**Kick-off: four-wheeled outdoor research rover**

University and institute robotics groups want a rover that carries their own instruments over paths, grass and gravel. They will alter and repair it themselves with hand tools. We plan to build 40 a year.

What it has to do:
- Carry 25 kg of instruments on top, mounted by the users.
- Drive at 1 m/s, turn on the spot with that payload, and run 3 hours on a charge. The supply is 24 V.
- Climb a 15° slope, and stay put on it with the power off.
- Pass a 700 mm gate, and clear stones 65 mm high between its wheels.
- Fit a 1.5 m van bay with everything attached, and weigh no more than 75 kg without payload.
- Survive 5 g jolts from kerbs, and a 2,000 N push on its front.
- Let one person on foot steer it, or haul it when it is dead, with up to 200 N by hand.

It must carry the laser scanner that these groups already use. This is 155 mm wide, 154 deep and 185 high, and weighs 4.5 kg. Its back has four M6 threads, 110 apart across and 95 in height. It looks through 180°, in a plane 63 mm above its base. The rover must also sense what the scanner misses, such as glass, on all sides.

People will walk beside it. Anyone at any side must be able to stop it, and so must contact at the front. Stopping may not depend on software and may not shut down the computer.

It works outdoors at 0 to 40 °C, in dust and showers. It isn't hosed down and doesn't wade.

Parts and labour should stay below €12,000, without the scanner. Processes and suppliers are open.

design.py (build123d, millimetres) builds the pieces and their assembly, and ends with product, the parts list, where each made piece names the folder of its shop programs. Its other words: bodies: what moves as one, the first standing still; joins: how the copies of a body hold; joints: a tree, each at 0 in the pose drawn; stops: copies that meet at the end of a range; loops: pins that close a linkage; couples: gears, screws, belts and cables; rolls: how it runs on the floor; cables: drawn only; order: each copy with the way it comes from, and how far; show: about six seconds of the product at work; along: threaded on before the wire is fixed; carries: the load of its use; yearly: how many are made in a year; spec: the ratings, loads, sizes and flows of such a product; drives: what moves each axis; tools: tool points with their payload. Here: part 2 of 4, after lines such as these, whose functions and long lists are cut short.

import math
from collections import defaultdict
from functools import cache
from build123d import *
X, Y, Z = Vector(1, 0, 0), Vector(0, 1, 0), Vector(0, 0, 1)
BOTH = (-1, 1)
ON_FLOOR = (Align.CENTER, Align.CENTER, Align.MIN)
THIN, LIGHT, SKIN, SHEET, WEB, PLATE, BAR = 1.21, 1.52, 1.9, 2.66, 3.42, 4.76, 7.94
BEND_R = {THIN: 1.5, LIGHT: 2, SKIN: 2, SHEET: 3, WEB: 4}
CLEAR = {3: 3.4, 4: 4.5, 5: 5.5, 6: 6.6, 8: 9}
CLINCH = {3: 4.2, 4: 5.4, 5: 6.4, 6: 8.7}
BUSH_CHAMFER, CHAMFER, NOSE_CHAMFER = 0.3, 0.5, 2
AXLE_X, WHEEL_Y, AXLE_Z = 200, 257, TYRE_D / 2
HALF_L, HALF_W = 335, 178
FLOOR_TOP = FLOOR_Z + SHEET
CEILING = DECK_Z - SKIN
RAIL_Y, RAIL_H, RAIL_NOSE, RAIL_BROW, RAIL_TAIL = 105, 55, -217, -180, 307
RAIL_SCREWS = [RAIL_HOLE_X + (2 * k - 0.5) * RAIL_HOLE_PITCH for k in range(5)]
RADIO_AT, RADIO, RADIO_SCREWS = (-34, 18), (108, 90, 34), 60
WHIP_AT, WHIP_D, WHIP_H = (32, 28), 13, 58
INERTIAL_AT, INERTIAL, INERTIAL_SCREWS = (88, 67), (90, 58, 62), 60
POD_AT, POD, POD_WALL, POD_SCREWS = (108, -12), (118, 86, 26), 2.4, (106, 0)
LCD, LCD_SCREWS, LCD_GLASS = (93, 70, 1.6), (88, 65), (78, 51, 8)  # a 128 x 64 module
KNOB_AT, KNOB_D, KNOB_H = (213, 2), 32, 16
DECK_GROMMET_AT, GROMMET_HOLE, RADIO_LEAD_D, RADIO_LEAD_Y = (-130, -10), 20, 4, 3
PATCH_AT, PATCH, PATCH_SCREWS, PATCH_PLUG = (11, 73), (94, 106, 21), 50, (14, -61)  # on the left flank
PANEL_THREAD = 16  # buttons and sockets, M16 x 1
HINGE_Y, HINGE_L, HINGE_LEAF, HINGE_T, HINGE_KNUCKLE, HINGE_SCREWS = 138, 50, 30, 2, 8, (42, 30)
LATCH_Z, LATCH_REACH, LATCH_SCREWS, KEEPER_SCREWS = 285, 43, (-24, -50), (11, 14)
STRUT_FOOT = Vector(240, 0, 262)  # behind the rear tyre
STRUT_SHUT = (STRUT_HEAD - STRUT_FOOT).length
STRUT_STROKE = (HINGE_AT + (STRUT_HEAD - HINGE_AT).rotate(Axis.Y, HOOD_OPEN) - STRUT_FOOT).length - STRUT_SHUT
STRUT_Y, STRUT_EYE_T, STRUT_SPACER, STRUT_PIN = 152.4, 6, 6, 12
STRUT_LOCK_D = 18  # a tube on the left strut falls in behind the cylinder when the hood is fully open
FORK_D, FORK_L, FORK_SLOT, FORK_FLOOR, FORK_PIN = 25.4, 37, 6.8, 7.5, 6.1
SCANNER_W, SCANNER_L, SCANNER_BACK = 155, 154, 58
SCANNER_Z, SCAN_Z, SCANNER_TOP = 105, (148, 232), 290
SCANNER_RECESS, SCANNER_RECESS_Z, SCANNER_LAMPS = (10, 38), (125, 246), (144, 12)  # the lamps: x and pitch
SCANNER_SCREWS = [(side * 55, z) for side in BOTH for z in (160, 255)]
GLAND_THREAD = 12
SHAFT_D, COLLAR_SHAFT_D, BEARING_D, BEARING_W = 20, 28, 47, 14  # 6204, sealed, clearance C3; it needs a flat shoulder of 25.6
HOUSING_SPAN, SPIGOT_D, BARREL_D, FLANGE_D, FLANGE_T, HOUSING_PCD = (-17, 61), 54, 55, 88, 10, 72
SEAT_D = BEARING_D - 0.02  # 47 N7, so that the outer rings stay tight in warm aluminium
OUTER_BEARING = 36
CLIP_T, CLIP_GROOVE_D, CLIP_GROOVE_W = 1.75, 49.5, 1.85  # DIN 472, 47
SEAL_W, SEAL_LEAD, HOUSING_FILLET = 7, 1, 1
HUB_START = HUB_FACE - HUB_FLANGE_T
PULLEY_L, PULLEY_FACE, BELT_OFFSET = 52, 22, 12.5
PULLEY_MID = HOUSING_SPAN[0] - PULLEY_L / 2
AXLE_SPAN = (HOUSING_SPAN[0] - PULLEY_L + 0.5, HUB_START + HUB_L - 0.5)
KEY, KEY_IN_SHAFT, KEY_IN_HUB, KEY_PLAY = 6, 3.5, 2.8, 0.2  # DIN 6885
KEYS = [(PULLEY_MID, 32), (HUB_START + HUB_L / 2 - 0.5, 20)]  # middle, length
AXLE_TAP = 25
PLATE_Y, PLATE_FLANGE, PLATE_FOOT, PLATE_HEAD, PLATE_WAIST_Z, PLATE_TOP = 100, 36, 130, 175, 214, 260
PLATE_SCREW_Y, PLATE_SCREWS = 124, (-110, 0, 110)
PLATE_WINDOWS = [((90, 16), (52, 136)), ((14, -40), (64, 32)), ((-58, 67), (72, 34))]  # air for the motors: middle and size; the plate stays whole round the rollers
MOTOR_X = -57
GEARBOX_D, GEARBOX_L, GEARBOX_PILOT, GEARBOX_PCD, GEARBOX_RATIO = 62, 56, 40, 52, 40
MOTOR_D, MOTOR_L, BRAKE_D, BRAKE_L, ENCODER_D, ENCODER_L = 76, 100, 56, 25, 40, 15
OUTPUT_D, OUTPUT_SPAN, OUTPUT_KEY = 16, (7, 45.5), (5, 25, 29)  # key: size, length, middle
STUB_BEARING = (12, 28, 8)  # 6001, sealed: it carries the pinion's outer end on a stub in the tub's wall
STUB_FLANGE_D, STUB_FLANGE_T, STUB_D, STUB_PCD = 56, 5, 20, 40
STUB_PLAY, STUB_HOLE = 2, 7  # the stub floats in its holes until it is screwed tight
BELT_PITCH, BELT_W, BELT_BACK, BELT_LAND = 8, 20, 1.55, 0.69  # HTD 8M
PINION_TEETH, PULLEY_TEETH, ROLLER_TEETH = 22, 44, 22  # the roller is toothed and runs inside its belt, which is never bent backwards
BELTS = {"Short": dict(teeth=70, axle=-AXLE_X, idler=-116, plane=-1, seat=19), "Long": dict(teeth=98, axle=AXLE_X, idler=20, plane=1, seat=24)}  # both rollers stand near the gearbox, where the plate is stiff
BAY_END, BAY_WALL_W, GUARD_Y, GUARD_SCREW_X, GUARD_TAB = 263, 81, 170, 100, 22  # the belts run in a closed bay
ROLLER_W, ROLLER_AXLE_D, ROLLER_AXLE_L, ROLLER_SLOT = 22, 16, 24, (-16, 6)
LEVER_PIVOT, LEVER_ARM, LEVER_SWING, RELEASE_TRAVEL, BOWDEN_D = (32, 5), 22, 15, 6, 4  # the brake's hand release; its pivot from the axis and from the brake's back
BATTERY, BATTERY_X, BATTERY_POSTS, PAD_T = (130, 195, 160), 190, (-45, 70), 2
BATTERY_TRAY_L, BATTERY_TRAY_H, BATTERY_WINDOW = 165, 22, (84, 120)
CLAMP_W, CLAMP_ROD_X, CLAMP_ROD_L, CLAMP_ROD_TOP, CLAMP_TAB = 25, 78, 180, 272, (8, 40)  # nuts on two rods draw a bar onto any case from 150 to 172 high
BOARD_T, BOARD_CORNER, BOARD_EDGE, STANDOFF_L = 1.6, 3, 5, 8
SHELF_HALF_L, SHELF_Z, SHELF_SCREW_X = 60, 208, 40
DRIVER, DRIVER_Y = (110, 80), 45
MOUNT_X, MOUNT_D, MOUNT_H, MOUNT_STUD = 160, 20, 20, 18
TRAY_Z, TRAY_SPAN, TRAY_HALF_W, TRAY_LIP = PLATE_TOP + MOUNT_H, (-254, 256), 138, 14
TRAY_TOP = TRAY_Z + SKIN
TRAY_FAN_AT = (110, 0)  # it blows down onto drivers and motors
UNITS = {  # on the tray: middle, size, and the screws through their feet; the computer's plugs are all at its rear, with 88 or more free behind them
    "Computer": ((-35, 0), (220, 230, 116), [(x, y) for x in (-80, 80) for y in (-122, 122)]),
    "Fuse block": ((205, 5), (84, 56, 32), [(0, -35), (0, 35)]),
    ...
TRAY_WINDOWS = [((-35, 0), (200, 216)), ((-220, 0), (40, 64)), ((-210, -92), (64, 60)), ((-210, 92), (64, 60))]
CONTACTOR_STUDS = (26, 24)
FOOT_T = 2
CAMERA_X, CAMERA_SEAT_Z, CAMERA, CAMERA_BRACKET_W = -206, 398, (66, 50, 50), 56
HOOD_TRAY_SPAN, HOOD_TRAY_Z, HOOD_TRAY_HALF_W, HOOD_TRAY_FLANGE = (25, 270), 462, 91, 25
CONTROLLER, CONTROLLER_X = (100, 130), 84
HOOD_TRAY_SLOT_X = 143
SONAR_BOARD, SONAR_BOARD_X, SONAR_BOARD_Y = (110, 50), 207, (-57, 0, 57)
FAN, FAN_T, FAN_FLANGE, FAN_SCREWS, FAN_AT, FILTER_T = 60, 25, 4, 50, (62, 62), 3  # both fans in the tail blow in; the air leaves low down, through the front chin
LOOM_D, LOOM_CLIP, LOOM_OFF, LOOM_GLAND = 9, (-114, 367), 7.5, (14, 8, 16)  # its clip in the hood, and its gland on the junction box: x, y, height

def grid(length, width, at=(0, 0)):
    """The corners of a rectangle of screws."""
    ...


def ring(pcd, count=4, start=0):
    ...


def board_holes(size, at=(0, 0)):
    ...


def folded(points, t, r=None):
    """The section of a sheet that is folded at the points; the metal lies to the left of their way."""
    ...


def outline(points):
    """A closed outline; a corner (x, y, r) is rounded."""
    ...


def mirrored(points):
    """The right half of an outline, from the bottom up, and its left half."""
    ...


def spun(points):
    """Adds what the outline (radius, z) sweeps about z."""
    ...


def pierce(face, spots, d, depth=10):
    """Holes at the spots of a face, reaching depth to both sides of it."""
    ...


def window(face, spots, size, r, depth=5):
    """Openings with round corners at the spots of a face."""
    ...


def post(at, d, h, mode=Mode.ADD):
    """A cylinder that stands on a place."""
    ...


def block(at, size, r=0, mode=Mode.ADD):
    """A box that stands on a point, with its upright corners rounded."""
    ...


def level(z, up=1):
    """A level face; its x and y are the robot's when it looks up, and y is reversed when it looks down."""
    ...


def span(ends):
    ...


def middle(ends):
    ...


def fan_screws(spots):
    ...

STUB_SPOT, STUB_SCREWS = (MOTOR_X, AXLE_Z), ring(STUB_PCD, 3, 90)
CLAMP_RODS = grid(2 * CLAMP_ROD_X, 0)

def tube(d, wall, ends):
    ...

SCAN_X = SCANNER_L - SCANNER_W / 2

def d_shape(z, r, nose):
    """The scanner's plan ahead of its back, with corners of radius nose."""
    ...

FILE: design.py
@cache
def make_scanner():
    half, (lamp_x, lamp_pitch) = SCANNER_W / 2, SCANNER_LAMPS
    with BuildPart() as scanner:
        block((SCANNER_BACK / 2, 0, SCANNER_Z), (SCANNER_BACK, SCANNER_W, SCANNER_TOP - 18 - SCANNER_Z), 5)
        extrude(d_shape(SCANNER_Z, half - 3, half - 12), amount=SCAN_Z[0] - SCANNER_Z, dir=Z)
        loft([d_shape(SCAN_Z[1], half - 5, half - 14), d_shape(SCANNER_TOP - 16, half - 3, 22), d_shape(SCANNER_TOP - 3, half - 3, 8), d_shape(SCANNER_TOP, half - 6, 5)], ruled=True)
        for side in BOTH:  # a recess down each side with a screw at its head, and a rib where the head meets the back
            flank = Plane.XZ.offset(side * half)
            window(flank, [(middle(SCANNER_RECESS), middle(SCANNER_RECESS_Z))], (span(SCANNER_RECESS), span(SCANNER_RECESS_Z)), 8)
            post(Plane((SCANNER_RECESS[0] + 7, side * (half - 5), SCANNER_RECESS_Z[1] - 12), X, Y * side).location, 9, 3)
            block((SCANNER_BACK + 2, side * (half - 5), SCAN_Z[1] - 4), (8, 10, SCANNER_TOP - SCAN_Z[1] - 2), 3)
        window(level(SCANNER_TOP), [(lamp_x, 0)], (18, 3 * lamp_pitch + 6), 3, 4)  # three lamps in a recess at the brow
        for k in (-1, 0, 1):
            post((lamp_x - 2, k * lamp_pitch, SCANNER_TOP - 4), 6, 2.5)
        block((SCANNER_BACK / 2, half - 17, SCANNER_TOP - 18), (SCANNER_BACK - 4, 34, 16), 3)  # plug housing
        pierce(Plane.YZ, SCANNER_SCREWS, 6, 12)
    return scanner.part


@cache
def make_scanner_window():
    with BuildPart() as pane:
        with Locations((SCAN_X, 0, SCAN_Z[0])):
            Cone(58, 68, span(SCAN_Z), align=ON_FLOOR)
        split(bisect_by=Plane.YZ.offset(SCANNER_BACK))
    return pane.part


@cache
def make_scanner_plugs():
    with BuildPart() as lid:
        block((SCANNER_BACK / 2, SCANNER_W / 2 - 17, SCANNER_TOP - 2), (SCANNER_BACK - 4, 34, 3), 3)
        block((SCANNER_BACK / 2, SCANNER_W / 2 - 44, SCANNER_TOP - 18), (SCANNER_BACK - 12, 20, 19), 2)
    return lid.part


# ---------------------------------------------------------------- What stands on the hood; each stands on z = 0

def tapped(spots, d, depth):
    pierce(Plane.XY, spots, d, depth)


@cache
def make_radio():
    with BuildPart() as radio:
        length, width, height = RADIO
        extrude(outline([(-length / 2, -width / 2, 40), (length / 2, -width / 2, 10), (length / 2, width / 2, 10), (-length / 2, width / 2, 40)]), amount=height, dir=Z)
        fillet(radio.faces().sort_by(Axis.Z)[-1].edges(), 7)
        post((*WHIP_AT, height - 1), WHIP_D, WHIP_H + 1)
        fillet(radio.edges().sort_by(Axis.Z)[-1], 3)
        tapped(grid(RADIO_SCREWS, 0), 4, 10)
    return radio.part


@cache
def make_inertial_unit():
    with BuildPart() as unit:
        block((0, 0, 0), INERTIAL, 5)
        fillet(unit.faces().sort_by(Axis.Z)[-1].edges(), 3)
        tapped(grid(INERTIAL_SCREWS, 0), 4, 10)
    return unit.part


@cache
def make_patch_antenna():
    with BuildPart() as patch:
        block((0, 0, 0), PATCH, 4)
        chamfer(patch.faces().sort_by(Axis.Z)[-1].edges(), 2)
        post(Plane((PATCH_PLUG[0], -PATCH[1] / 2, 9), X, -Y).location, 9, -PATCH_PLUG[1] - PATCH[1] / 2 + 5)  # elbow plug
        post((*PATCH_PLUG, -4), 7, 13)
        tapped(grid(PATCH_SCREWS, 0), 4, 10)
    return patch.part


POD_ROOF = POD[2] - POD_WALL
LCD_Z = POD_ROOF - LCD_GLASS[2] - LCD[2] + 1.4


@cache
def make_display_pod():
    with BuildPart() as pod:
        block((0, 0, 0), POD, 6)
        chamfer(pod.faces().sort_by(Axis.Z)[-1].edges(), 1)
        block((0, 0, 0), (POD[0] - 2 * POD_WALL, POD[1] - 2 * POD_WALL, POD_ROOF), 3.6, Mode.SUBTRACT)
        block((0, 0, 0), (LCD_GLASS[0] + 0.8, LCD_GLASS[1] + 0.8, POD[2]), 0.5, Mode.SUBTRACT)
        for x, y in grid(*POD_SCREWS):  # bosses
            post((x, y, 0), 9, POD_ROOF)
        for x, y in grid(*LCD_SCREWS):
            post((x, y, LCD_Z + LCD[2]), 6, POD_ROOF - LCD_Z - LCD[2])
        tapped(grid(*POD_SCREWS), 2.3, 11)
        pierce(level(LCD_Z + LCD[2]), grid(*LCD_SCREWS), 1.7, 6.5)
    return pod.part


@cache
def make_display():
    with BuildPart() as display:
        block((0, 0, 0), LCD)
        block((0, 0, LCD[2]), LCD_GLASS)
        pierce(Plane.XY, grid(*LCD_SCREWS), 2.7)
    return display.part


def panel_stem(depth):
    post((0, 0, -depth), PANEL_THREAD, depth)


@cache
def make_panel_nut():  # M16 x 1
    with BuildPart() as nut:
        with BuildSketch():
            RegularPolygon(19 / 2, 6, major_radius=False)
            Circle(PANEL_THREAD / 2, mode=Mode.SUBTRACT)
        extrude(amount=3)
    return nut.part


STOP_TRAVEL = 4


@cache
def make_stop_body():
    with BuildPart() as body:
        spun([(0, 0), (16, 0), (16, 7, 2), (11, 9), (0, 9)])
        panel_stem(10)
        post((0, 0, -30), 14, 20)  # contact block
        post((0, 0, -5), 10.2, 14, Mode.SUBTRACT)
    return body.part


@cache
def make_stop_head():
    with BuildPart() as head:
        spun([(0, 0), (5, 0), (5, 9 + STOP_TRAVEL), (15, 9 + STOP_TRAVEL), (15, 21, 4), (0, 24)])
    return head.part


@cache
def make_knob_switch():
    with BuildPart() as switch:
        post((0, 0, 0), 22, 2)
        panel_stem(16)
        post((0, 0, 2), 6, 10)
    return switch.part


@cache
def make_knob():
    with BuildPart() as knob:
        spun([(3.05, 0), (KNOB_D / 2, 0), (KNOB_D / 2 - 1, KNOB_H, 2), (0, KNOB_H), (0, 9), (3.05, 9)])
        with PolarLocations(KNOB_D / 2 + 1, 12):
            Cylinder(2.2, KNOB_H, align=ON_FLOOR, mode=Mode.SUBTRACT)
    return knob.part


@cache
def make_start_button():
    with BuildPart() as button:
        spun([(0, 0), (15, 0), (15, 8, 2), (10, 10), (10, 14, 1.5), (0, 14)])
        panel_stem(20)
    return button.part


@cache
def make_stub_antenna():
    with BuildPart() as stub:
        spun([(0, 0), (10, 0), (10, 3), (7, 4), (6, 24, 3), (0, 24)])
        panel_stem(9)
    return stub.part


GROMMET_D, GROMMET_BORE, GROMMET_LIP, GROMMET_GROOVE = 23, 13, 1.8, 2


@cache
def make_grommet(bore=GROMMET_BORE, ways=((0, 0),)):
    with BuildPart() as grommet:
        with Locations((0, 0, GROMMET_LIP / 2), (0, 0, -GROMMET_GROOVE - GROMMET_LIP / 2)):
            Cylinder(GROMMET_D / 2, GROMMET_LIP)
        fillet(grommet.edges(), 0.7)
        with Locations((0, 0, -GROMMET_GROOVE / 2)):
            Cylinder(GROMMET_HOLE / 2, GROMMET_GROOVE)  # the groove that the panel sits in
        with Locations(*ways):
            Hole(bore / 2)
    return grommet.part


def make_sealing_grommet():
    return make_grommet(RADIO_LEAD_D, ((0, -RADIO_LEAD_Y), (0, RADIO_LEAD_Y)))


# ---------------------------------------------------------------- Latch: z points out of the wall, y up; a wing turns a hook over the keeper's stud

HOOK_Z, HOOK_T, HOOK_W, STUD_D, LATCH_T = 6, 3, 15, 6, 2


@cache
def make_latch_base():
    with BuildPart() as base:
        block((0, LATCH_SCREWS[1] / 2 + 2, 0), (18, 20 - LATCH_SCREWS[1], LATCH_T), 4)
        block((0, -2, 0), (40, 20, LATCH_T), 4)
        post((0, 0, 0), 14, HOOK_Z)
        post((0, 0, 0), STUD_D, HOOK_Z + HOOK_T + 2)
        post((0, 0, HOOK_Z + HOOK_T + 0.2), 10, 2)
        block((-16, -HOOK_W / 2 - 1.5, 0), (6, 3, HOOK_Z + HOOK_T))  # stop
        pierce(Plane.XY, [(0, y) for y in LATCH_SCREWS], CLEAR[4])
    return base.part


@cache
def make_latch_hook():
    with BuildPart() as hook:
        with BuildSketch(level(HOOK_Z + 0.1)):
            half, throat = HOOK_W / 2, LATCH_REACH + STUD_D / 2
            beak = [(half, throat), (2 * half, throat + 1.5, 0.5), (2 * half, throat + 6, 3)]  # its ramp draws the hood down
            add(outline([(half, -half, 7), *beak, (-half, throat + 6, 5), (-half, -half, 7)]))
            with Locations((half, LATCH_REACH - 0.6)):
                SlotCenterToCenter(HOOK_W, STUD_D + 1.2, mode=Mode.SUBTRACT)
        extrude(amount=HOOK_T)
        wing = outline(mirrored([(8, HOOK_Z + HOOK_T), (24, HOOK_Z + 8, 2), (24, HOOK_Z + 15, 3)]))
        extrude(Plane.XZ * wing, amount=1.5, both=True)
        post((0, 0, HOOK_Z), STUD_D + 0.1, HOOK_T + 0.1, Mode.SUBTRACT)
        post((0, 0, HOOK_Z + HOOK_T + 0.1), 10.4, 2.4, Mode.SUBTRACT)
    return hook.part


@cache
def make_keeper():
    with BuildPart() as keeper:
        block((0, 4, 0), (26, 26, LATCH_T), 4)
        post((0, 0, 0), STUD_D, HOOK_Z + HOOK_T + 1)
        post((0, 0, HOOK_Z + HOOK_T + 1), 10, 2)
        pierce(Plane.XY, grid(KEEPER_SCREWS[1], 0, (0, KEEPER_SCREWS[0])), CLEAR[4])
    return keeper.part


# ---------------------------------------------------------------- Axle cartridge: z runs out from the tub's wall, the keys lie at +x

CLIP_GROOVES = (HOUSING_SPAN[0] + BEARING_W, OUTER_BEARING - CLIP_GROOVE_W, OUTER_BEARING + BEARING_W)  # where each begins
SHOULDER = OUTER_BEARING + BEARING_W
SLIP_D = SHAFT_D - 0.03  # where pulley and hub slide on
JOURNAL_D = SHAFT_D + 0.012  # 20 m5, where the inner rings are pressed on


@cache
def make_bearing_housing():
    (inner, outer), bore, c = HOUSING_SPAN, SEAT_D / 2, CHAMFER
    with BuildPart() as housing:
        spun([(bore, inner), (SPIGOT_D / 2 - c, inner), (SPIGOT_D / 2, inner + c), (SPIGOT_D / 2, 0), (FLANGE_D / 2 - c, 0), (FLANGE_D / 2, c), (FLANGE_D / 2, FLANGE_T - c),
              (FLANGE_D / 2 - c, FLANGE_T), (BARREL_D / 2, FLANGE_T, HOUSING_FILLET), (BARREL_D / 2, outer - c), (BARREL_D / 2 - c, outer), (bore + SEAL_LEAD, outer), (bore, outer - SEAL_LEAD)])
        chamfer(housing.edges().group_by(Axis.Z)[0].sort_by(SortBy.RADIUS)[0], c)
        for z in CLIP_GROOVES:
            post((0, 0, z), CLIP_GROOVE_D, CLIP_GROOVE_W, Mode.SUBTRACT)
        pierce(Plane.XY, ring(HOUSING_PCD, start=45), 6, 2 * FLANGE_T)  # M6
    return housing.part


AXLE_LINE = [(SLIP_D / 2 - CHAMFER, AXLE_SPAN[0]), (SLIP_D / 2, AXLE_SPAN[0] + CHAMFER), (SLIP_D / 2, HOUSING_SPAN[0] - 1), (JOURNAL_D / 2, HOUSING_SPAN[0] - 0.5), (JOURNAL_D / 2, SHOULDER),
             (COLLAR_SHAFT_D / 2 - 1, SHOULDER), (COLLAR_SHAFT_D / 2, SHOULDER + 1), (COLLAR_SHAFT_D / 2, HUB_START - 1), (COLLAR_SHAFT_D / 2 - 0.5, HUB_START),
             (SLIP_D / 2, HUB_START), (SLIP_D / 2, AXLE_SPAN[1] - CHAMFER), (SLIP_D / 2 - CHAMFER, AXLE_SPAN[1])]


def keyway(floor, z, width, length):
    """Sinks a keyway with round ends into a shaft along z, from +x."""
    with BuildSketch(Plane((floor, 0, z), Z, X)) as slot:
        SlotOverall(length, width)
    extrude(slot.sketch, amount=2 * width, mode=Mode.SUBTRACT)


@cache
def make_axle():
    with BuildPart() as axle:
        spun([(0, AXLE_SPAN[0]), *AXLE_LINE, (0, AXLE_SPAN[1])])
        for z, length in KEYS:
            keyway(SHAFT_D / 2 - KEY_IN_SHAFT, z, KEY, length + KEY_PLAY)
        for z in AXLE_SPAN:
            pierce(level(z), [(0, 0)], 8, AXLE_TAP)  # M8
    return axle.part


def bush(bore, d, length):
    with BuildPart() as sleeve:
        tube(d, (d - bore) / 2, (0, length))
        chamfer(sleeve.edges().filter_by(GeomType.CIRCLE), BUSH_CHAMFER)
    return sleeve.part


BEARING_SPACER = (SHAFT_D + 0.5, 27, OUTER_BEARING - HOUSING_SPAN[0] - BEARING_W)  # bore, diameter, length


@cache
def make_bearing_spacer():
    return bush(*BEARING_SPACER)


INNER_RING_D = 28.6


@cache
def make_inner_ring():
    return bush(SHAFT_D, INNER_RING_D, BEARING_W)


@cache
def make_outer_ring():
    return bush(INNER_RING_D + 0.2, BEARING_D, BEARING_W)


@cache
def make_circlip():
    with BuildPart() as clip:
        with BuildSketch():
            Circle(CLIP_GROOVE_D / 2)
            with Locations((0, -0.9)):
                Circle(CLIP_GROOVE_D / 2 - 3.5, mode=Mode.SUBTRACT)
            with Locations(*grid(13, 0, (0, -20.3))):
                Circle(2.9)
                Circle(1.25, mode=Mode.SUBTRACT)
            Rectangle(7.3, CLIP_GROOVE_D, align=(Align.CENTER, Align.MAX), mode=Mode.SUBTRACT)
        extrude(amount=CLIP_T)
    return clip.part


@cache
def make_shaft_seal():
    lip, seat = COLLAR_SHAFT_D / 2, BEARING_D / 2
    with BuildPart() as seal:
        spun([(seat, 0), (seat, SEAL_W), (lip + 1, SEAL_W), (lip + 1, 4), (lip, 2.5), (lip, 2), (lip + 1, 1), (lip + 3, 1), (lip + 3, SEAL_W - 2), (seat - 2, SEAL_W - 2), (seat - 2, 0)])
    return seal.part


@cache
def make_key(size, length):
    with BuildPart() as key:
        with BuildSketch():
            SlotOverall(length, size)
        extrude(amount=size)
    return key.part


# ---------------------------------------------------------------- Belt drive, seen from the left: x along the robot, y up from the axles, z out from the robot's middle

def pitch_r(teeth):
    return teeth * BELT_PITCH / (2 * math.pi)


def toothed(teeth, z, width, turn=0):
    """Adds an HTD 8M toothed rim; a groove lies at the angle turn."""
    r = pitch_r(teeth) - BELT_LAND
    with BuildSketch(level(z)) as rim:
        Circle(r)
        with PolarLocations(r - 0.3, teeth, turn):
            Circle(3.05, mode=Mode.SUBTRACT)
    extrude(rim.sketch, amount=width / 2, both=True)


def key_bore(d, key, deep, ends):
    post((0, 0, ends[0]), d, span(ends), Mode.SUBTRACT)
    block(((d / 2 + deep) / 2, 0, ends[0]), (d / 2 + deep, key, span(ends)), mode=Mode.SUBTRACT)


@cache
def make_wheel_pulley():
    with BuildPart() as pulley:
        toothed(PULLEY_TEETH, BELT_OFFSET, PULLEY_FACE)
        for side in BOTH:  # a web between rim and hub
            post((0, 0, BELT_OFFSET + side * 7 - 4), 94, 8, Mode.SUBTRACT)
        pierce(level(BELT_OFFSET), ring(66, 6), 20)
        Cylinder(18, PULLEY_L - 5)
        Cylinder(INNER_RING_D / 2 - 0.5, PULLEY_L)
        key_bore(SHAFT_D, KEY, KEY_IN_HUB, (-PULLEY_L, PULLEY_L))
    return pulley.part


BELT_MID = HALF_W + PULLEY_MID
PINION_SPAN = (PLATE_Y + OUTPUT_SPAN[0], BELT_MID + BELT_OFFSET + PULLEY_FACE / 2 + 1.5)
PINION_SEAT = PLATE_Y + OUTPUT_SPAN[1] + 0.5
STUB_BEARING_Y = PINION_SPAN[1] - STUB_BEARING[2]


@cache
def make_pinion():
    with BuildPart() as pinion:
        post((0, 0, PINION_SPAN[0]), 26, span(PINION_SPAN))
        for side in BOTH:
            z = BELT_MID + side * BELT_OFFSET
            toothed(PINION_TEETH, z, PULLEY_FACE)
            for flange in (z - PULLEY_FACE / 2 - 1.5, z + PULLEY_FACE / 2):
                post((0, 0, flange), 62, 1.5)
        key_bore(OUTPUT_D, OUTPUT_KEY[0], 2.3, PINION_SPAN)
        post((0, 0, PINION_SEAT), 22, STUB_BEARING_Y - PINION_SEAT, Mode.SUBTRACT)
        post((0, 0, STUB_BEARING_Y), STUB_BEARING[1] - 0.02, STUB_BEARING[2], Mode.SUBTRACT)  # 28 N7
    return pinion.part


STUB_RING_D = 17.1


@cache
def make_pinion_inner_ring():
    return bush(STUB_BEARING[0], STUB_RING_D, STUB_BEARING[2])


@cache
def make_pinion_outer_ring():
    return bush(STUB_RING_D + 0.2, *STUB_BEARING[1:])


STUB_JOURNAL_D = STUB_BEARING[0] - 0.01  # 12 g6: the inner ring stands still, and is free to find its place along the stub
STUB_TIP, STUB_SHOULDER = STUB_BEARING_Y - HALF_W, PINION_SPAN[1] + 1.5 - HALF_W
STUB_LINE = [(STUB_JOURNAL_D / 2 - CHAMFER, STUB_TIP), (STUB_JOURNAL_D / 2, STUB_TIP + CHAMFER), (STUB_JOURNAL_D / 2, STUB_SHOULDER), (STUB_D / 2 - NOSE_CHAMFER, STUB_SHOULDER),
             (STUB_D / 2, STUB_SHOULDER + NOSE_CHAMFER), (STUB_D / 2, 0), (STUB_FLANGE_D / 2 - CHAMFER, 0), (STUB_FLANGE_D / 2, CHAMFER), (STUB_FLANGE_D / 2, STUB_FLANGE_T - CHAMFER),
             (STUB_FLANGE_D / 2 - CHAMFER, STUB_FLANGE_T)]


@cache
def make_pinion_stub():
    with BuildPart() as stub:  # its flange lies on the outside of the tub's wall at z = 0
        spun([(0, STUB_TIP), *STUB_LINE, (0, STUB_FLANGE_T)])
        pierce(Plane.XY, STUB_SCREWS, STUB_HOLE)
    return stub.part


def belt_runs(belt, idler_y):
    """The wheels that a belt passes anticlockwise: middle, pitch radius, and the way to where it arrives and leaves."""
    wheels = [(Vector(MOTOR_X, 0), pitch_r(PINION_TEETH)), (Vector(belt["axle"], 0), pitch_r(PULLEY_TEETH))]
    wheels.insert(1 if belt["axle"] < MOTOR_X else 2, (Vector(belt["idler"], idler_y), pitch_r(ROLLER_TEETH)))
    normals = []
    for (a, ra), (b, rb) in zip(wheels, wheels[1:] + wheels[:1]):
        normals.append((b - a).normalized().rotate(Axis.Z, -math.degrees(math.acos((ra - rb) / (b - a).length))))
    return [(c, r, normals[k - 1], normals[k]) for k, (c, r) in enumerate(wheels)]


def belt_legs(belt, idler_y):
    """Arcs and straights of the pitch line in turn: the length of each, and its point at s along it and h toward the back."""
    legs, runs = [], belt_runs(belt, idler_y)
    for (c, r, arrives, leaves), (c2, r2, _, _) in zip(runs, runs[1:] + runs[:1]):
        wrap = math.atan2(arrives.cross(leaves).Z, arrives.dot(leaves)) % (2 * math.pi)
        legs.append((wrap * r, lambda s, h, c=c, r=r, n=arrives: c + n.rotate(Axis.Z, math.degrees(s / r)) * (r + h)))
        start, way = c + leaves * r, c2 + leaves * r2 - c - leaves * r
        legs.append((way.length, lambda s, h, p=start, w=way.normalized(), n=leaves: p + w * s + n * h))
    return legs


@cache
def idler_height(name):
    """Where the roller takes up all of the belt."""
    low, high = 20, 45
    for _ in range(16):
        y = (low + high) / 2
        low, high = (y, high) if sum(length for length, _ in belt_legs(BELTS[name], y)) < BELTS[name]["teeth"] * BELT_PITCH else (low, y)
    return y


def belt_teeth(name):
    """How far along the belt its first tooth lies, in a groove of the pinion; and the angles of wheel pulley and roller that suit it."""
    belt = BELTS[name]
    runs, legs = belt_runs(belt, idler_height(name)), belt_legs(belt, idler_height(name))
    angle = lambda k: math.atan2(runs[k][2].Y, runs[k][2].X)
    first = -angle(0) * runs[0][1] % BELT_PITCH
    groove = lambda k: math.degrees((angle(k) + (first - sum(length for length, _ in legs[:2 * k])) / runs[k][1]) % (BELT_PITCH / runs[k][1]))
    pulley, roller = (2, 1) if belt["axle"] < MOTOR_X else (1, 2)
    return first, groove(pulley), groove(roller)


@cache
def make_belt(name):
    legs, first = belt_legs(BELTS[name], idler_height(name)), belt_teeth(name)[0]

    def point(s, h):
        s %= sum(length for length, _ in legs)
        for length, at in legs:
            if s <= length:
                return at(s, h)
            s -= length

    land = -BELT_LAND + 0.03
    with BuildPart() as belt:
        with BuildLine() as back:
            for k, (length, at) in enumerate(legs):
                ends = at(0, BELT_BACK), at(length, BELT_BACK)
                Line(*ends) if k % 2 else ThreePointArc(ends[0], at(length / 2, BELT_BACK), ends[1])
        teeth = [[point(first + k * BELT_PITCH + u, land - h) for u, h in ((-2.8, 0), (0, 3), (2.8, 0))] for k in range(BELTS[name]["teeth"])]
        inside = Wire([e for a, b in zip(teeth, teeth[1:] + teeth[:1]) for e in (Edge.make_three_point_arc(*a), Edge.make_line(a[2], b[0]))])
        extrude(Face(back.wire(), [inside]), amount=BELT_W, dir=Z)
    return belt.part


def roller_spacer(name):
    """Bore, diameter and length of the spacer that brings a roller into its belt's plane."""
    return CLEAR[8], BELTS[name]["seat"], BELT_MID + BELTS[name]["plane"] * BELT_OFFSET - ROLLER_AXLE_L / 2 - PLATE_Y - WEB


@cache
def make_short_spacer():
    return bush(*roller_spacer("Short"))


@cache
def make_long_spacer():
    return bush(*roller_spacer("Long"))


@cache
def make_roller_axle():
    with BuildPart() as axle:
        r, ends = ROLLER_AXLE_D / 2, (ROLLER_AXLE_L - ROLLER_W) / 2 - 0.1
        spun([(4, 0), (r + 1.5, 0), (r + 1.5, ends), (r, ends), (r, ROLLER_AXLE_L - ends), (r + 1.5, ROLLER_AXLE_L - ends), (r + 1.5, ROLLER_AXLE_L), (4, ROLLER_AXLE_L)])
    return axle.part


@cache
def make_roller():
    with BuildPart() as roller:
        toothed(ROLLER_TEETH, ROLLER_W / 2, ROLLER_W)
        tapped([(0, 0)], ROLLER_AXLE_D + 0.1, ROLLER_W)
    return roller.part


BAY = Plane((0, -PLATE_Y, AXLE_Z), X, -Y)  # the drive plate's inner face
PLATE_TOP_NUTS = {d: [(end * x, -PLATE_SCREW_Y) for x in xs for end in BOTH] for d, xs in {5: (SHELF_SCREW_X, GUARD_SCREW_X), 6: (MOUNT_X,)}.items()}


@cache
def make_drive_plate():
    edge = -PLATE_Y - PLATE_FLANGE
    with BuildPart() as plate:
        extrude(Plane.YZ * folded([(edge, FLOOR_TOP), (-PLATE_Y, FLOOR_TOP), (-PLATE_Y, PLATE_TOP), (edge, PLATE_TOP)], WEB), amount=PLATE_HEAD, both=True)
        for end in BOTH:  # the wheel pulleys pass here
            window(Plane.XZ.offset(PLATE_Y), [(end * (PLATE_FOOT + 100), PLATE_WAIST_Z - 100)], (200, 200), 12, 2 * PLATE_FLANGE)
        pierce(BAY, [(MOTOR_X, 0)], GEARBOX_PILOT + 0.3)
        pierce(BAY, [(MOTOR_X + u, v) for u, v in ring(GEARBOX_PCD, start=45)], CLEAR[5])
        for at, size in PLATE_WINDOWS:
            window(BAY, [at], size, 10, 10)
        for name, belt in BELTS.items():
            window(BAY, [(belt["idler"], idler_height(name) + middle(ROLLER_SLOT))], (CLEAR[8], CLEAR[8] + span(ROLLER_SLOT)), CLEAR[8] / 2 - 0.5, 10)
        pierce(level(FLOOR_TOP), [(x, -PLATE_SCREW_Y) for x in PLATE_SCREWS], CLINCH[6])
        pierce(level(PLATE_TOP), PLATE_TOP_NUTS[5], CLINCH[5])
        pierce(level(PLATE_TOP), PLATE_TOP_NUTS[6], CLEAR[6])
    return plate.part


@cache
def make_bay_wall():
    height, relief = PLATE_TOP - FLOOR_TOP, BEND_R[SHEET] + 1
    with BuildPart() as wall:
        extrude(outline([(0, relief), (relief, 0), (BAY_WALL_W, 0), (BAY_WALL_W, height, 3), (0, height)]), amount=THIN / 2, both=True)
    return wall.part


@cache
def make_belt_guard():
    end, head, flange, tab = BAY_END + 2, PLATE_HEAD + 1, PLATE_Y + PLATE_FLANGE + 1, PLATE_SCREW_Y - GUARD_TAB / 2
    screws = grid(2 * GUARD_SCREW_X, 0, (0, -PLATE_SCREW_Y))
    with BuildPart() as guard:
        extrude(outline(mirrored([(end, -GUARD_Y, 3), (end, -PLATE_Y, 3), (head, -PLATE_Y, 3), (head, -flange), (GUARD_SCREW_X + GUARD_TAB / 2, -flange, 3),
                                  (GUARD_SCREW_X + GUARD_TAB / 2, -tab, 3), (GUARD_SCREW_X - GUARD_TAB / 2, -tab, 3), (GUARD_SCREW_X - GUARD_TAB / 2, -flange, 3)])), amount=THIN / 2, both=True)
        window(Plane.XY, [(STRUT_FOOT.X - 6, SHEET - HALF_W)], (FORK_D + 15, 2 * FORK_L + 3), 1)  # round the strut's fork and its lock
        pierce(Plane.XY, screws, CLEAR[5])
    return guard.part


# ---------------------------------------------------------------- Gearmotor: its face lies on z = 0, the output points to +z

MOTOR_END = -GEARBOX_L - MOTOR_L
BRAKE_END = MOTOR_END - BRAKE_L
ROTOR_SHAFT = 8
LEVER_AT, LEVER_T = Vector(LEVER_PIVOT[0], 0, BRAKE_END + LEVER_PIVOT[1]), 4


@cache
def make_gearbox():
    with BuildPart() as gearbox:
        r, hole = GEARBOX_D / 2, ROTOR_SHAFT / 2 + 0.05
        spun([(10.05, 4), (GEARBOX_PILOT / 2, 4), (GEARBOX_PILOT / 2, 0), (r, 0), (r, -GEARBOX_L), (hole, -GEARBOX_L), (hole, -50), (26, -50), (26, -20), (10.05, -20)])
        tapped(ring(GEARBOX_PCD, start=45), 5, 12)
    return gearbox.part


@cache
def make_gearbox_output():
    with BuildPart() as output:
        r = OUTPUT_D / 2 - 0.01
        spun([(0, -34), (7, -34), (7, -48), (24, -48), (24, -20.1), (10, -20.1), (10, 4.1), (12, 4.1), (12, OUTPUT_SPAN[0]), (r, OUTPUT_SPAN[0]), (r, OUTPUT_SPAN[1] - CHAMFER), (r - CHAMFER, OUTPUT_SPAN[1]), (0, OUTPUT_SPAN[1])])
        keyway(OUTPUT_D / 2 - 3, OUTPUT_KEY[2], *OUTPUT_KEY[:2])
        pierce(level(OUTPUT_SPAN[1]), [(0, 0)], 6, 16)
    return output.part


def can(d, ends, room, wall):
    """A closed round housing with a way for the motor's shaft."""
    post((0, 0, ends[0]), d, span(ends))
    post((0, 0, ends[0] + wall), room, span(ends) - 2 * wall, Mode.SUBTRACT)
    post((0, 0, ends[0]), ROTOR_SHAFT + 0.1, span(ends), Mode.SUBTRACT)


LEAD_OUTLETS = {"motor": (MOTOR_D / 2, MOTOR_END + 14), "brake": (BRAKE_D / 2, MOTOR_END - BRAKE_L / 2), "encoder": (ENCODER_D / 2, BRAKE_END - ENCODER_L / 2)}  # toward -x


def outlet(kind):
    r, z = LEAD_OUTLETS[kind]
    post(Plane((1 - r, 0, z), Z, -X).location, 10, 4)


@cache
def make_motor_stator():
    with BuildPart() as stator:
        can(MOTOR_D, (MOTOR_END, -GEARBOX_L), 53, 10)
        outlet("motor")
    return stator.part


@cache
def make_motor_rotor():
    with BuildPart() as rotor:
        post((0, 0, BRAKE_END - ENCODER_L + 3), ROTOR_SHAFT, -BRAKE_END + ENCODER_L - 3 - 35)
        post((0, 0, -49), 12, 14)  # sun wheel
        post((0, 0, MOTOR_END + 30), 52, 58)  # armature
        post((0, 0, MOTOR_END + 10.1), 22, MOTOR_L - 20.2)  # commutator and collars
    return rotor.part


@cache
def make_brake_body():
    with BuildPart() as brake:
        can(BRAKE_D, (BRAKE_END, MOTOR_END), 45, 9.9)
        outlet("brake")
        for side in BOTH:  # a fork for the release lever, and the seat of its cable's sheath
            block((LEVER_AT.X - 1, side * (LEVER_T + 3.2) / 2, LEVER_AT.Z - 4), (10, 3, 8))
        post(Plane(LEVER_AT - Y * LEVER_T, X, Y).location, 3, 2 * LEVER_T)
        block((LEVER_AT.X + LEVER_ARM / 2 - 1, 0, MOTOR_END - 4), (LEVER_ARM + 12, 10, 3))
        post((LEVER_AT.X + LEVER_ARM, 0, MOTOR_END - 4), BOWDEN_D + 0.4, 3, Mode.SUBTRACT)
    return brake.part


@cache
def make_brake_lever():
    with BuildPart() as lever:  # drawn toward the motor, it lifts the brake's plate against its springs
        with BuildSketch(Plane.XZ), Locations((LEVER_ARM / 2, 0)):
            SlotCenterToCenter(LEVER_ARM, 7)
        extrude(amount=LEVER_T / 2, both=True)
        pierce(Plane.XZ, [(0, 0)], 3.1)
    return lever.part


@cache
def make_brake_disc():
    return bush(ROTOR_SHAFT, 44, 5)


@cache
def make_encoder_body():
    with BuildPart() as encoder:
        can(ENCODER_D, (BRAKE_END - ENCODER_L, BRAKE_END), 34, 2)
        outlet("encoder")
    return encoder.part


@cache
def make_encoder_disc():
    return bush(ROTOR_SHAFT, 30, 1)


# ---------------------------------------------------------------- Batteries, shelves and trays

BATTERY_POST_D, BATTERY_POST_H = 16, 10
BATTERY_POST_SPOTS = grid(0, 2 * BATTERY_POSTS[1], (BATTERY_POSTS[0], 0))


@cache
def make_battery():
    with BuildPart() as battery:
        block((0, 0, 0), BATTERY, 5)
        for x, y in BATTERY_POST_SPOTS:
            post((x, y, BATTERY[2]), BATTERY_POST_D, BATTERY_POST_H)
        pierce(level(BATTERY[2] + BATTERY_POST_H), BATTERY_POST_SPOTS, 5, 12)
    return battery.part


LUG_T, LUG_REACH, LUG_BARREL = 1, 22, 8


@cache
def make_ring_lug():
    with BuildPart() as lug:
        with BuildSketch():
            with Locations((5, 0)):
                SlotCenterToCenter(10, 10)
            Circle(5.3 / 2, mode=Mode.SUBTRACT)
        extrude(amount=LUG_T)
        post(Plane((10, 0, LUG_BARREL / 2), Y, X).location, LUG_BARREL, LUG_REACH - 10)
    return lug.part


@cache
def make_terminal_boot():
    with BuildPart() as boot:  # covers a post, its screw and its lug
        post((0, 0, -6), BATTERY_POST_D + 4, LUG_BARREL + 8)
        block(((LUG_REACH + 2) / 2, 0, 0), (LUG_REACH + 2, LUG_BARREL + 4, LUG_BARREL + 2))
        post((0, 0, -6), BATTERY_POST_D - 0.4, LUG_BARREL + 6.2, Mode.SUBTRACT)
        block((LUG_REACH, 0, -6), (2 * LUG_REACH, LUG_BARREL + 0.4, LUG_BARREL + 6.2), mode=Mode.SUBTRACT)
        block((5, 0, -6), (20.4, 10.4, 6 + LUG_T + 0.2), mode=Mode.SUBTRACT)
    return boot.part


@cache
def make_battery_pad():
    with BuildPart() as pad:
        block((0, 0, 0), (BATTERY[0] - 2, BATTERY_TRAY_L - 5, PAD_T), 3)
        window(Plane.XY, [(0, 0)], BATTERY_WINDOW, 10)
    return pad.part


@cache
def make_battery_cushion():
    with BuildPart() as cushion:
        block((0, 0, 0), (BATTERY[0] - 2, CLAMP_W - 2, PAD_T), 3)
    return cushion.part


@cache
def make_battery_clamp():
    with BuildPart() as clamp:
        block((0, 0, 0), (2 * (CLAMP_ROD_X + 10), CLAMP_W, PLATE), 6)
        tapped(CLAMP_RODS, CLEAR[5], 10)
    return clamp.part


def hat(half, flange, brim, floor, t):
    """A channel with two flanges, along x; brim and floor are heights of one face of the sheet."""
    return Plane.YZ * folded(mirrored([(half + flange, brim), (half, brim), (half, floor)])[::-1], t)


DRIVER_HOLES = [p for side in BOTH for p in board_holes(DRIVER, (0, side * DRIVER_Y))]


@cache
def make_driver_shelf():
    with BuildPart() as shelf:
        extrude(hat(PLATE_Y - 1, PLATE_FLANGE + 1, PLATE_TOP, SHELF_Z, LIGHT), amount=SHELF_HALF_L, both=True)
        pierce(level(PLATE_TOP), grid(2 * SHELF_SCREW_X, 2 * PLATE_SCREW_Y), CLEAR[5])
        pierce(level(SHELF_Z), DRIVER_HOLES, CLINCH[3])
        window(level(SHELF_Z), grid(0, 2 * DRIVER_Y), (80, 56), 8)  # air for the boards' undersides
    return shelf.part


@cache
def make_rubber_mount():
    with BuildPart() as mount:
        spun([(0, 0), (MOUNT_D / 2, 0), (MOUNT_D / 2, 2), (MOUNT_D / 2 - 1, MOUNT_H / 2), (MOUNT_D / 2, MOUNT_H - 2), (MOUNT_D / 2, MOUNT_H), (0, MOUNT_H)])
        post((0, 0, -MOUNT_STUD), 6, MOUNT_H + 2 * MOUNT_STUD)
    return mount.part


def unit_screws(name):
    (x, y), _, feet = UNITS[name]
    return [(x + u, y + v) for u, v in feet]


CAMERA_WEB = CAMERA_X + 20
CAMERA_FOOT_SCREWS = grid(0, CAMERA_BRACKET_W - 20, (CAMERA_WEB + 16, 0))
CAMERA_SCREWS = grid(0, 24, (CAMERA_X - 8, 0))

@cache
def make_electronics_tray():
    with BuildPart() as tray:
        section = Plane.YZ.offset(TRAY_SPAN[0]) * folded(mirrored([(TRAY_HALF_W, TRAY_Z + TRAY_LIP), (TRAY_HALF_W, TRAY_Z)])[::-1], SKIN)
        extrude(section, amount=span(TRAY_SPAN), dir=X)
        pierce(level(TRAY_Z), grid(2 * MOUNT_X, 2 * PLATE_SCREW_Y), CLEAR[6])
        pierce(level(TRAY_Z), [*[p for name in UNITS for p in unit_screws(name)], *CAMERA_FOOT_SCREWS], CLINCH[4])
        pierce(level(TRAY_Z), [TRAY_FAN_AT], FAN - 3)
        pierce(level(TRAY_Z), fan_screws([TRAY_FAN_AT]), CLEAR[4])
        for at, size in TRAY_WINDOWS:
            window(level(TRAY_Z), [at], size, 12)
    return tray.part


@cache
def make_unit(name):
    """A bought box with feet."""
    _, size, feet = UNITS[name]
    with BuildPart() as unit:
        block((0, 0, 0), size, 3)
        block((0, 0, 0), (max(size[0], 2 * feet[-1][0] + 12), max(size[1], 2 * feet[-1][1] + 12), FOOT_T), 3)
        tapped(feet, CLEAR[4], FOOT_T)
        if name in ("Computer", "Converter"):  # cooling ribs
            with GridLocations(1, size[1] / 11, 1, 10), Locations((0, 0, size[2])):
                Box(size[0], size[1] / 24, 12, mode=Mode.SUBTRACT)
        if name == "Fuse block":  # six blade fuses
            with GridLocations(24, 12, 3, 2), Locations((0, 0, size[2])):
                Box(19, 5, 6, align=ON_FLOOR)
        if name == "Junction box":
            post((*LOOM_GLAND[:2], size[2]), 2 * LOOM_D, LOOM_GLAND[2])
        if name == "Contactor":
            with GridLocations(*CONTACTOR_STUDS, 2, 2), Locations((0, 0, size[2])):
                Cylinder(4, 5, align=ON_FLOOR)
    return unit.part


@cache
def make_camera_bracket():
    with BuildPart() as stand:
        section = folded([(CAMERA_X - 24, CAMERA_SEAT_Z - SKIN), (CAMERA_WEB, CAMERA_SEAT_Z - SKIN), (CAMERA_WEB, TRAY_TOP), (CAMERA_WEB + 26, TRAY_TOP)], SKIN)
        extrude(Plane.XZ * section, amount=CAMERA_BRACKET_W / 2, both=True)
        pierce(level(TRAY_TOP), CAMERA_FOOT_SCREWS, CLEAR[4])
        pierce(level(CAMERA_SEAT_Z), CAMERA_SCREWS, CLEAR[4])
    return stand.part


@cache
def make_camera():
    with BuildPart() as camera:
        block((0, 0, 0), CAMERA, 5)
        with Locations(Plane((-CAMERA[0] / 2, 0, CAMERA[2] / 2), Y, -X)):
            Cylinder(16, 24, align=ON_FLOOR)
        pierce(Plane.YZ.offset(-CAMERA[0] / 2 - 24), [(0, CAMERA[2] / 2)], 26, 3)
        tapped([(x - CAMERA_X, y) for x, y in CAMERA_SCREWS], 4, 10)
    return camera.part


HOOD_BOARD_HOLES = [*board_holes(CONTROLLER, (CONTROLLER_X, 0)), *[p for y in SONAR_BOARD_Y for p in board_holes(SONAR_BOARD, (SONAR_BOARD_X, y))]]


@cache
def make_hood_tray():
    with BuildPart() as tray:
        section = Pos(HOOD_TRAY_SPAN[0], 0, 0) * hat(HOOD_TRAY_HALF_W + LIGHT, HOOD_TRAY_FLANGE, CEILING - LIGHT, HOOD_TRAY_Z, LIGHT)
        extrude(section, amount=span(HOOD_TRAY_SPAN), dir=X)
        pierce(level(CEILING), [(x, side * RAIL_Y) for x in RAIL_SCREWS if x > HOOD_TRAY_SPAN[0] for side in BOTH], CLEAR[4])
        pierce(level(HOOD_TRAY_Z), HOOD_BOARD_HOLES, CLINCH[3])
        window(level(HOOD_TRAY_Z), [(HOOD_TRAY_SLOT_X, 0)], (14, 104), 6)
        window(level(HOOD_TRAY_Z), [(CONTROLLER_X, 0)], (70, 110), 8)
        window(level(HOOD_TRAY_Z), [(SONAR_BOARD_X, 0)], (80, 140), 8)
    return tray.part


def board(size):
    with BuildPart() as bare:
        block((0, 0, 0), (*size, BOARD_T), BOARD_CORNER)
        tapped(board_holes(size), 3.2, 2 * BOARD_T)
    return bare.part


@cache
def make_driver_board():
    return board(DRIVER)


@cache
def make_controller_board():
    return board(CONTROLLER)


@cache
def make_sonar_board():
    return board(SONAR_BOARD)


@cache
def make_fan():
    with BuildPart() as fan:
        for z in (0, FAN_T - FAN_FLANGE):
            block((0, 0, z), (FAN, FAN, FAN_FLANGE), 4)
        post((0, 0, 0), FAN - 0.6, FAN_T)
        post((0, 0, 0), FAN - 3, FAN_T, Mode.SUBTRACT)
        post((0, 0, 0), 28, FAN_T - 2)
        with PolarLocations(FAN / 3 + 1, 4):  # struts
            Box(18, 3, 3, align=ON_FLOOR)
        with PolarLocations(FAN / 3, 7), Locations(Location((0, 0, 14), (50, 0, 0))):  # blades
            Box(14, 15, 1)
        tapped(grid(FAN_SCREWS, FAN_SCREWS), 4.3, FAN_T)
    return fan.part


@cache
def make_fan_filter():
    with BuildPart() as mat:
        block((0, 0, 0), (FAN, FAN, FILTER_T), 4)
        tapped(grid(FAN_SCREWS, FAN_SCREWS), CLEAR[4], FILTER_T)
    return mat.part


BREAKER = (20, 44, 42)


@cache
def make_breaker():
    with BuildPart() as breaker:  # its case bears on the back of the panel at z = 0
        block((0, 0, -BREAKER[2]), BREAKER, 2)
        post((0, 0, 0), PANEL_THREAD, 10)
        post(Location((0, 0, 8), (-15, 0, 0)), 6, 16)
    return breaker.part


FUSE_DEEP, RELEASE_DEEP, RELEASE_BORE = 32, 44, 10


@cache
def make_charge_fuse():
    with BuildPart() as holder:
        spun([(0, 0), (10, 0), (10, 3), (8, 3), (8, 13, 1.5), (0, 13)])
        panel_stem(14)
        post((0, 0, -FUSE_DEEP), 13, FUSE_DEEP)
    return holder.part


@cache
def make_release_body():
    with BuildPart() as body:
        post((0, 0, 0), 22, 4)
        panel_stem(14)
        post((0, 0, -RELEASE_DEEP), 14, RELEASE_DEEP)  # holds the switch and the ends of both sheaths
        post((0, 0, -RELEASE_DEEP), RELEASE_BORE, RELEASE_DEEP + 4, Mode.SUBTRACT)
    return body.part


@cache
def make_release_knob():
    with BuildPart() as knob:
        stem = RELEASE_BORE / 2 - 0.05
        spun([(0, -RELEASE_DEEP / 2), (stem, -RELEASE_DEEP / 2), (stem, 4), (8, 4), (8, 14), (15, 17), (15, 25, 3), (0, 25)])
    return knob.part


SOCKET_H, SOCKET_BORE = 4, 12


@cache
def make_socket(poles):
    with BuildPart() as socket:  # its contacts are sunk, since the battery's voltage is on them
        post((0, 0, 0), 20, SOCKET_H)
        panel_stem(14)
        post((0, 0, 0), SOCKET_BORE, SOCKET_H, Mode.SUBTRACT)
        tapped(ring(7, poles), 1.6, 6)
    return socket.part


@cache
def make_plug():
    with BuildPart() as plug:
        spun([(0, -3), (SOCKET_BORE / 2, -3), (SOCKET_BORE / 2, 0), (9, 0), (9, 14), (7, 16), (5, 30), (0, 30)])
    return plug.part


@cache
def make_socket_cap():
    with BuildPart() as cap:
        spun([(0, -3), (SOCKET_BORE / 2, -3), (SOCKET_BORE / 2, 0), (10, 0), (10, 5, 1), (0, 5)])
    return cap.part


@cache
def make_cable_clip():
    with BuildPart() as clip:  # the loom runs along y
        block((0, 0, 0), (16, 16, 2), 2)
        post(Plane((0, -2, LOOM_OFF), X, Y).location, 2 * LOOM_OFF - 2, 4)
        pierce(Plane.XZ, [(0, LOOM_OFF)], LOOM_D + 0.4)
    return clip.part


@cache
def make_gland():
    with BuildPart() as gland:
        with BuildSketch():
            RegularPolygon(15 / 2, 6, major_radius=False)
        extrude(amount=4)
        spun([(0, -12), (GLAND_THREAD / 2, -12), (GLAND_THREAD / 2, 6), (7.5, 6), (7.5, 19, 3), (0, 19)])
        tapped([(0, 0)], 6.2, 20)
    return gland.part


@cache
def make_gland_nut():
    with BuildPart() as nut:
        with BuildSketch():
            RegularPolygon(17 / 2, 6, major_radius=False)
            Circle(GLAND_THREAD / 2, mode=Mode.SUBTRACT)
        extrude(amount=4)
    return nut.part


# ---------------------------------------------------------------- Hinge and gas strut

def leaf(way, knuckles):
    """Adds a hinge leaf on z = 0, on one side of the pin, which runs along x."""
    r = HINGE_KNUCKLE / 2
    block((0, way * (HINGE_LEAF + r + 0.5) / 2, 0), (HINGE_L, HINGE_LEAF - r - 0.5, HINGE_T), 1)
    for start, length in knuckles:
        post(Plane((start, 0, r), Y, X).location, HINGE_KNUCKLE, length)
        block((start + length / 2, way * r, 0), (length, 2 * r, HINGE_T))
    tapped(grid(HINGE_SCREWS[1], 0, (0, way * HINGE_SCREWS[0] / 2)), CLEAR[5], 5)


@cache
def make_fixed_leaf():
    with BuildPart() as fixed:
        leaf(-1, [(-HINGE_L / 2, HINGE_L / 4), (HINGE_L / 4, HINGE_L / 4)])
        post(Plane((-HINGE_L / 2, 0, HINGE_KNUCKLE / 2), Y, X).location, 4, HINGE_L)
    return fixed.part


@cache
def make_moving_leaf():
    with BuildPart() as moving:
        leaf(1, [(0.15 - HINGE_L / 4, HINGE_L / 2 - 0.3)])
        pierce(Plane.YZ, [(0, HINGE_KNUCKLE / 2)], 4.1, HINGE_L)
    return moving.part


STRUT_NECK, STRUT_BODY, STRUT_GUIDE, STRUT_PISTON = 16, 180, 12, 8
STRUT_TUBE_END = STRUT_NECK + STRUT_BODY


def strut_eye():
    """Adds an eye at the origin, on a pin along y, with its neck toward +z."""
    with BuildSketch(Plane.XZ) as eye:
        Circle(6)
        Rectangle(9, STRUT_NECK, align=(Align.CENTER, Align.MIN))
        Circle(3.05, mode=Mode.SUBTRACT)
    extrude(eye.sketch, amount=STRUT_EYE_T / 2 - 0.1, both=True)


@cache
def make_strut_tube():
    with BuildPart() as barrel:
        strut_eye()
        spun([(0, STRUT_NECK), (7.5, STRUT_NECK, 2), (7.5, STRUT_TUBE_END, 1), (3.05, STRUT_TUBE_END), (3.05, STRUT_TUBE_END - STRUT_GUIDE), (6.3, STRUT_TUBE_END - STRUT_GUIDE),
              (6.3, STRUT_NECK + STRUT_PISTON), (0, STRUT_NECK + STRUT_PISTON)])
    return barrel.part


@cache
def make_strut_rod():
    piston = STRUT_SHUT - STRUT_TUBE_END + STRUT_GUIDE + STRUT_STROKE
    with BuildPart() as rod:
        strut_eye()
        post((0, 0, STRUT_NECK), 6, piston - STRUT_NECK)
        post((0, 0, piston), 12.5, STRUT_PISTON)
    return rod.part


@cache
def make_strut_lock():
    with BuildPart() as lock:
        tube(STRUT_LOCK_D, 1, (STRUT_NECK, STRUT_SHUT + STRUT_STROKE - STRUT_TUBE_END - 1))
        tube(STRUT_LOCK_D, STRUT_LOCK_D / 2 - 3, (STRUT_NECK, STRUT_NECK + 3))
    return lock.part


@cache
def make_shoulder_screw(shoulder):
    with BuildPart() as screw:
        spun([(0, -shoulder - 9.5), (2.5, -shoulder - 9.5), (2.5, -shoulder), (2.99, -shoulder), (2.99, 0), (5, 0), (5, 4.5, 0.5), (0, 4.5)])
        hex_socket(4.5, 3, 2.5)
    return screw.part


@cache
def make_strut_spacer():
    return bush(6.2, 10, STRUT_SPACER)


# ---------------------------------------------------------------- Standard fasteners

def hex_socket(top, key, depth):
    with BuildSketch(level(top)) as socket:
        RegularPolygon(key / 2, 6, major_radius=False)
    extrude(socket.sketch, amount=-depth, mode=Mode.SUBTRACT)


def hexagon(flats, height):
    with BuildSketch() as plan:
        RegularPolygon(flats / 2, 6, major_radius=False)
    extrude(plan.sketch, amount=height)


HEADS = {  # diameter or flats, height, key
    "ISO7380": {3: (5.7, 1.65, 2), 4: (7.6, 2.2, 2.5), 5: (9.5, 2.75, 3), 6: (10.5, 3.3, 4), 8: (14, 4.4, 5)},
    "ISO4762": {4: (7, 4, 3), 5: (8.5, 5, 4), 6: (10, 6, 5), 8: (13, 8, 6)},
    "ISO4017": {8: (13, 5.3, 0)},
    "TAPPING": {2.2: (4.2, 1.8, 1.5), 2.9: (5.5, 2.4, 2)},
}


@cache
def make_screw(standard, d, length):
    across, high, key = HEADS[standard][d]
    tip = min(0.12 * d, 0.6)
    shank = [(0, -length), (d / 2 - tip, -length), (d / 2, tip - length), (d / 2, 0)]
    with BuildPart() as screw:
        if standard == "ISO4017":
            spun([*shank, (0, 0)])
            hexagon(across, high)
        else:
            crown = [(across / 2, 0.9 * high), (across / 2 - 0.1 * high, high)] if standard == "ISO4762" else [(across / 2, 0.15 * high), (0.42 * across, 0.6 * high), (0.27 * across, high)]
            spun([*shank, (across / 2, 0), *crown, (0, high)])
            hex_socket(high, key, 0.55 * high)
    return screw.part


@cache
def make_threaded_rod(d, length):
    with BuildPart() as rod:
        post((0, 0, -length), d, length)
        chamfer(rod.edges().sort_by(Axis.Z)[0], 0.12 * d)
    return rod.part


LOCK_NUTS = {4: (7, 3.2, 5), 5: (8, 4.7, 6.2), 6: (10, 5.2, 7), 8: (13, 6.8, 9.2)}  # flats, height of the thread, whole height
CLINCH_BODY = {4: (7.9, 2), 5: (8.7, 2), 6: (11, 4)}


@cache
def make_lock_nut(d):
    flats, thread, high = LOCK_NUTS[d]
    with BuildPart() as nut:
        hexagon(flats, thread)
        spun([(0, thread), (0.47 * flats, thread), (0.4 * flats, high), (0, high)])
        tapped([(0, 0)], d, high)
    return nut.part


@cache
def make_clinch_nut(d):
    across, high = CLINCH_BODY[d]
    with BuildPart() as nut:
        spun([(d / 2, -0.9), (CLINCH[d] / 2, -0.9), (CLINCH[d] / 2, 0), (across / 2, 0), (across / 2, high), (d / 2, high)])
    return nut.part


@cache
def make_standoff():
    return make_washer(3, CLINCH[3], STANDOFF_L)


@cache
def make_washer(bore, d, t):
    with BuildPart() as washer:
        tube(d, (d - bore) / 2, (0, t))
    return washer.part


# ================================================================ Where each copy stands, what holds it, and when it goes in

AT, BODIES = defaultdict(list), defaultdict(list)
JOINS, JOINTS, COUPLES, END_STOPS, LOOPS, DRIVES, WHEELS = [], [], [], [], [], [], []
HALF_TURN = Rot(0, 0, 180)
END_AT = {"Front": HALF_TURN * Pos(HALF_L, 0, 0), "Rear": Pos(HALF_L, 0, 0)}
SIDE_TURN = {"left": Location(), "right": HALF_TURN}


def up(at):
    return Plane(at).z_dir


def turned_over(at):
    return at * Rot(180, 0, 0)


def place(piece, at=Location(), body="frame"):
    """Stands the next copy of a piece at a place, and gives its name."""
    AT[piece].append(at)
    BODIES[body].append(name := f"{piece}-{len(AT[piece])}")
    return name


def on(face, spots, out=0):
    """Places at the spots of a face, or of a place."""
    base = face.location if isinstance(face, Plane) else face
    return [base * Pos(*s, out) for s in spots]


def put(copies, way=None, travel=30):
    step = {"put": [copies] if isinstance(copies, str) else list(copies)}
    return step | {"from": way, "travel": travel} if way else step


def via(step, *moves):
    """A step whose way out goes on round a corner."""
    return {"put": step["put"], "path": [step["from"] * step["travel"], *moves]}


def swung(step, at, axis, *moves):
    """A step that is too wide for the hood's opening, and so goes in askew and is swung into place."""
    return {"put": step["put"], "turn": {"at": at, "axis": axis.normalized(), "angle": 25}, "path": list(moves)}


def fit(piece, places, body="frame", travel=30, joined=None, how="press"):
    """The step that brings copies onto their places, all along the z of the first."""
    copies = [place(piece, at, body) for at in places]
    JOINS.extend([copy, joined, how] for copy in copies if joined)
    return put(copies, up(places[0]), travel)


def screw(size, face, spots, out=0, body="frame"):
    return fit(size, on(face, spots, out), body, int(float(size.rpartition("x")[2])) + 8)


def behind(piece, face, spots, deep, body="frame", joined=None):
    """Nuts on the back of a wall."""
    return fit(piece, [turned_over(at) for at in on(face, spots, -deep)], body, 16, joined)


def group(name, steps, way=None, travel=30):
    return [{"group": name, "steps": steps}, put("@" + name, way, travel)]


def hinge(name, parent, at, axis, **more):
    JOINTS.append({"name": name, "type": "hinge", "on": parent, "moves": name, "at": at, "axis": axis} | more)


def welded(copy, *others):
    JOINS.extend([copy, other, "weld"] for other in others)  # TIG
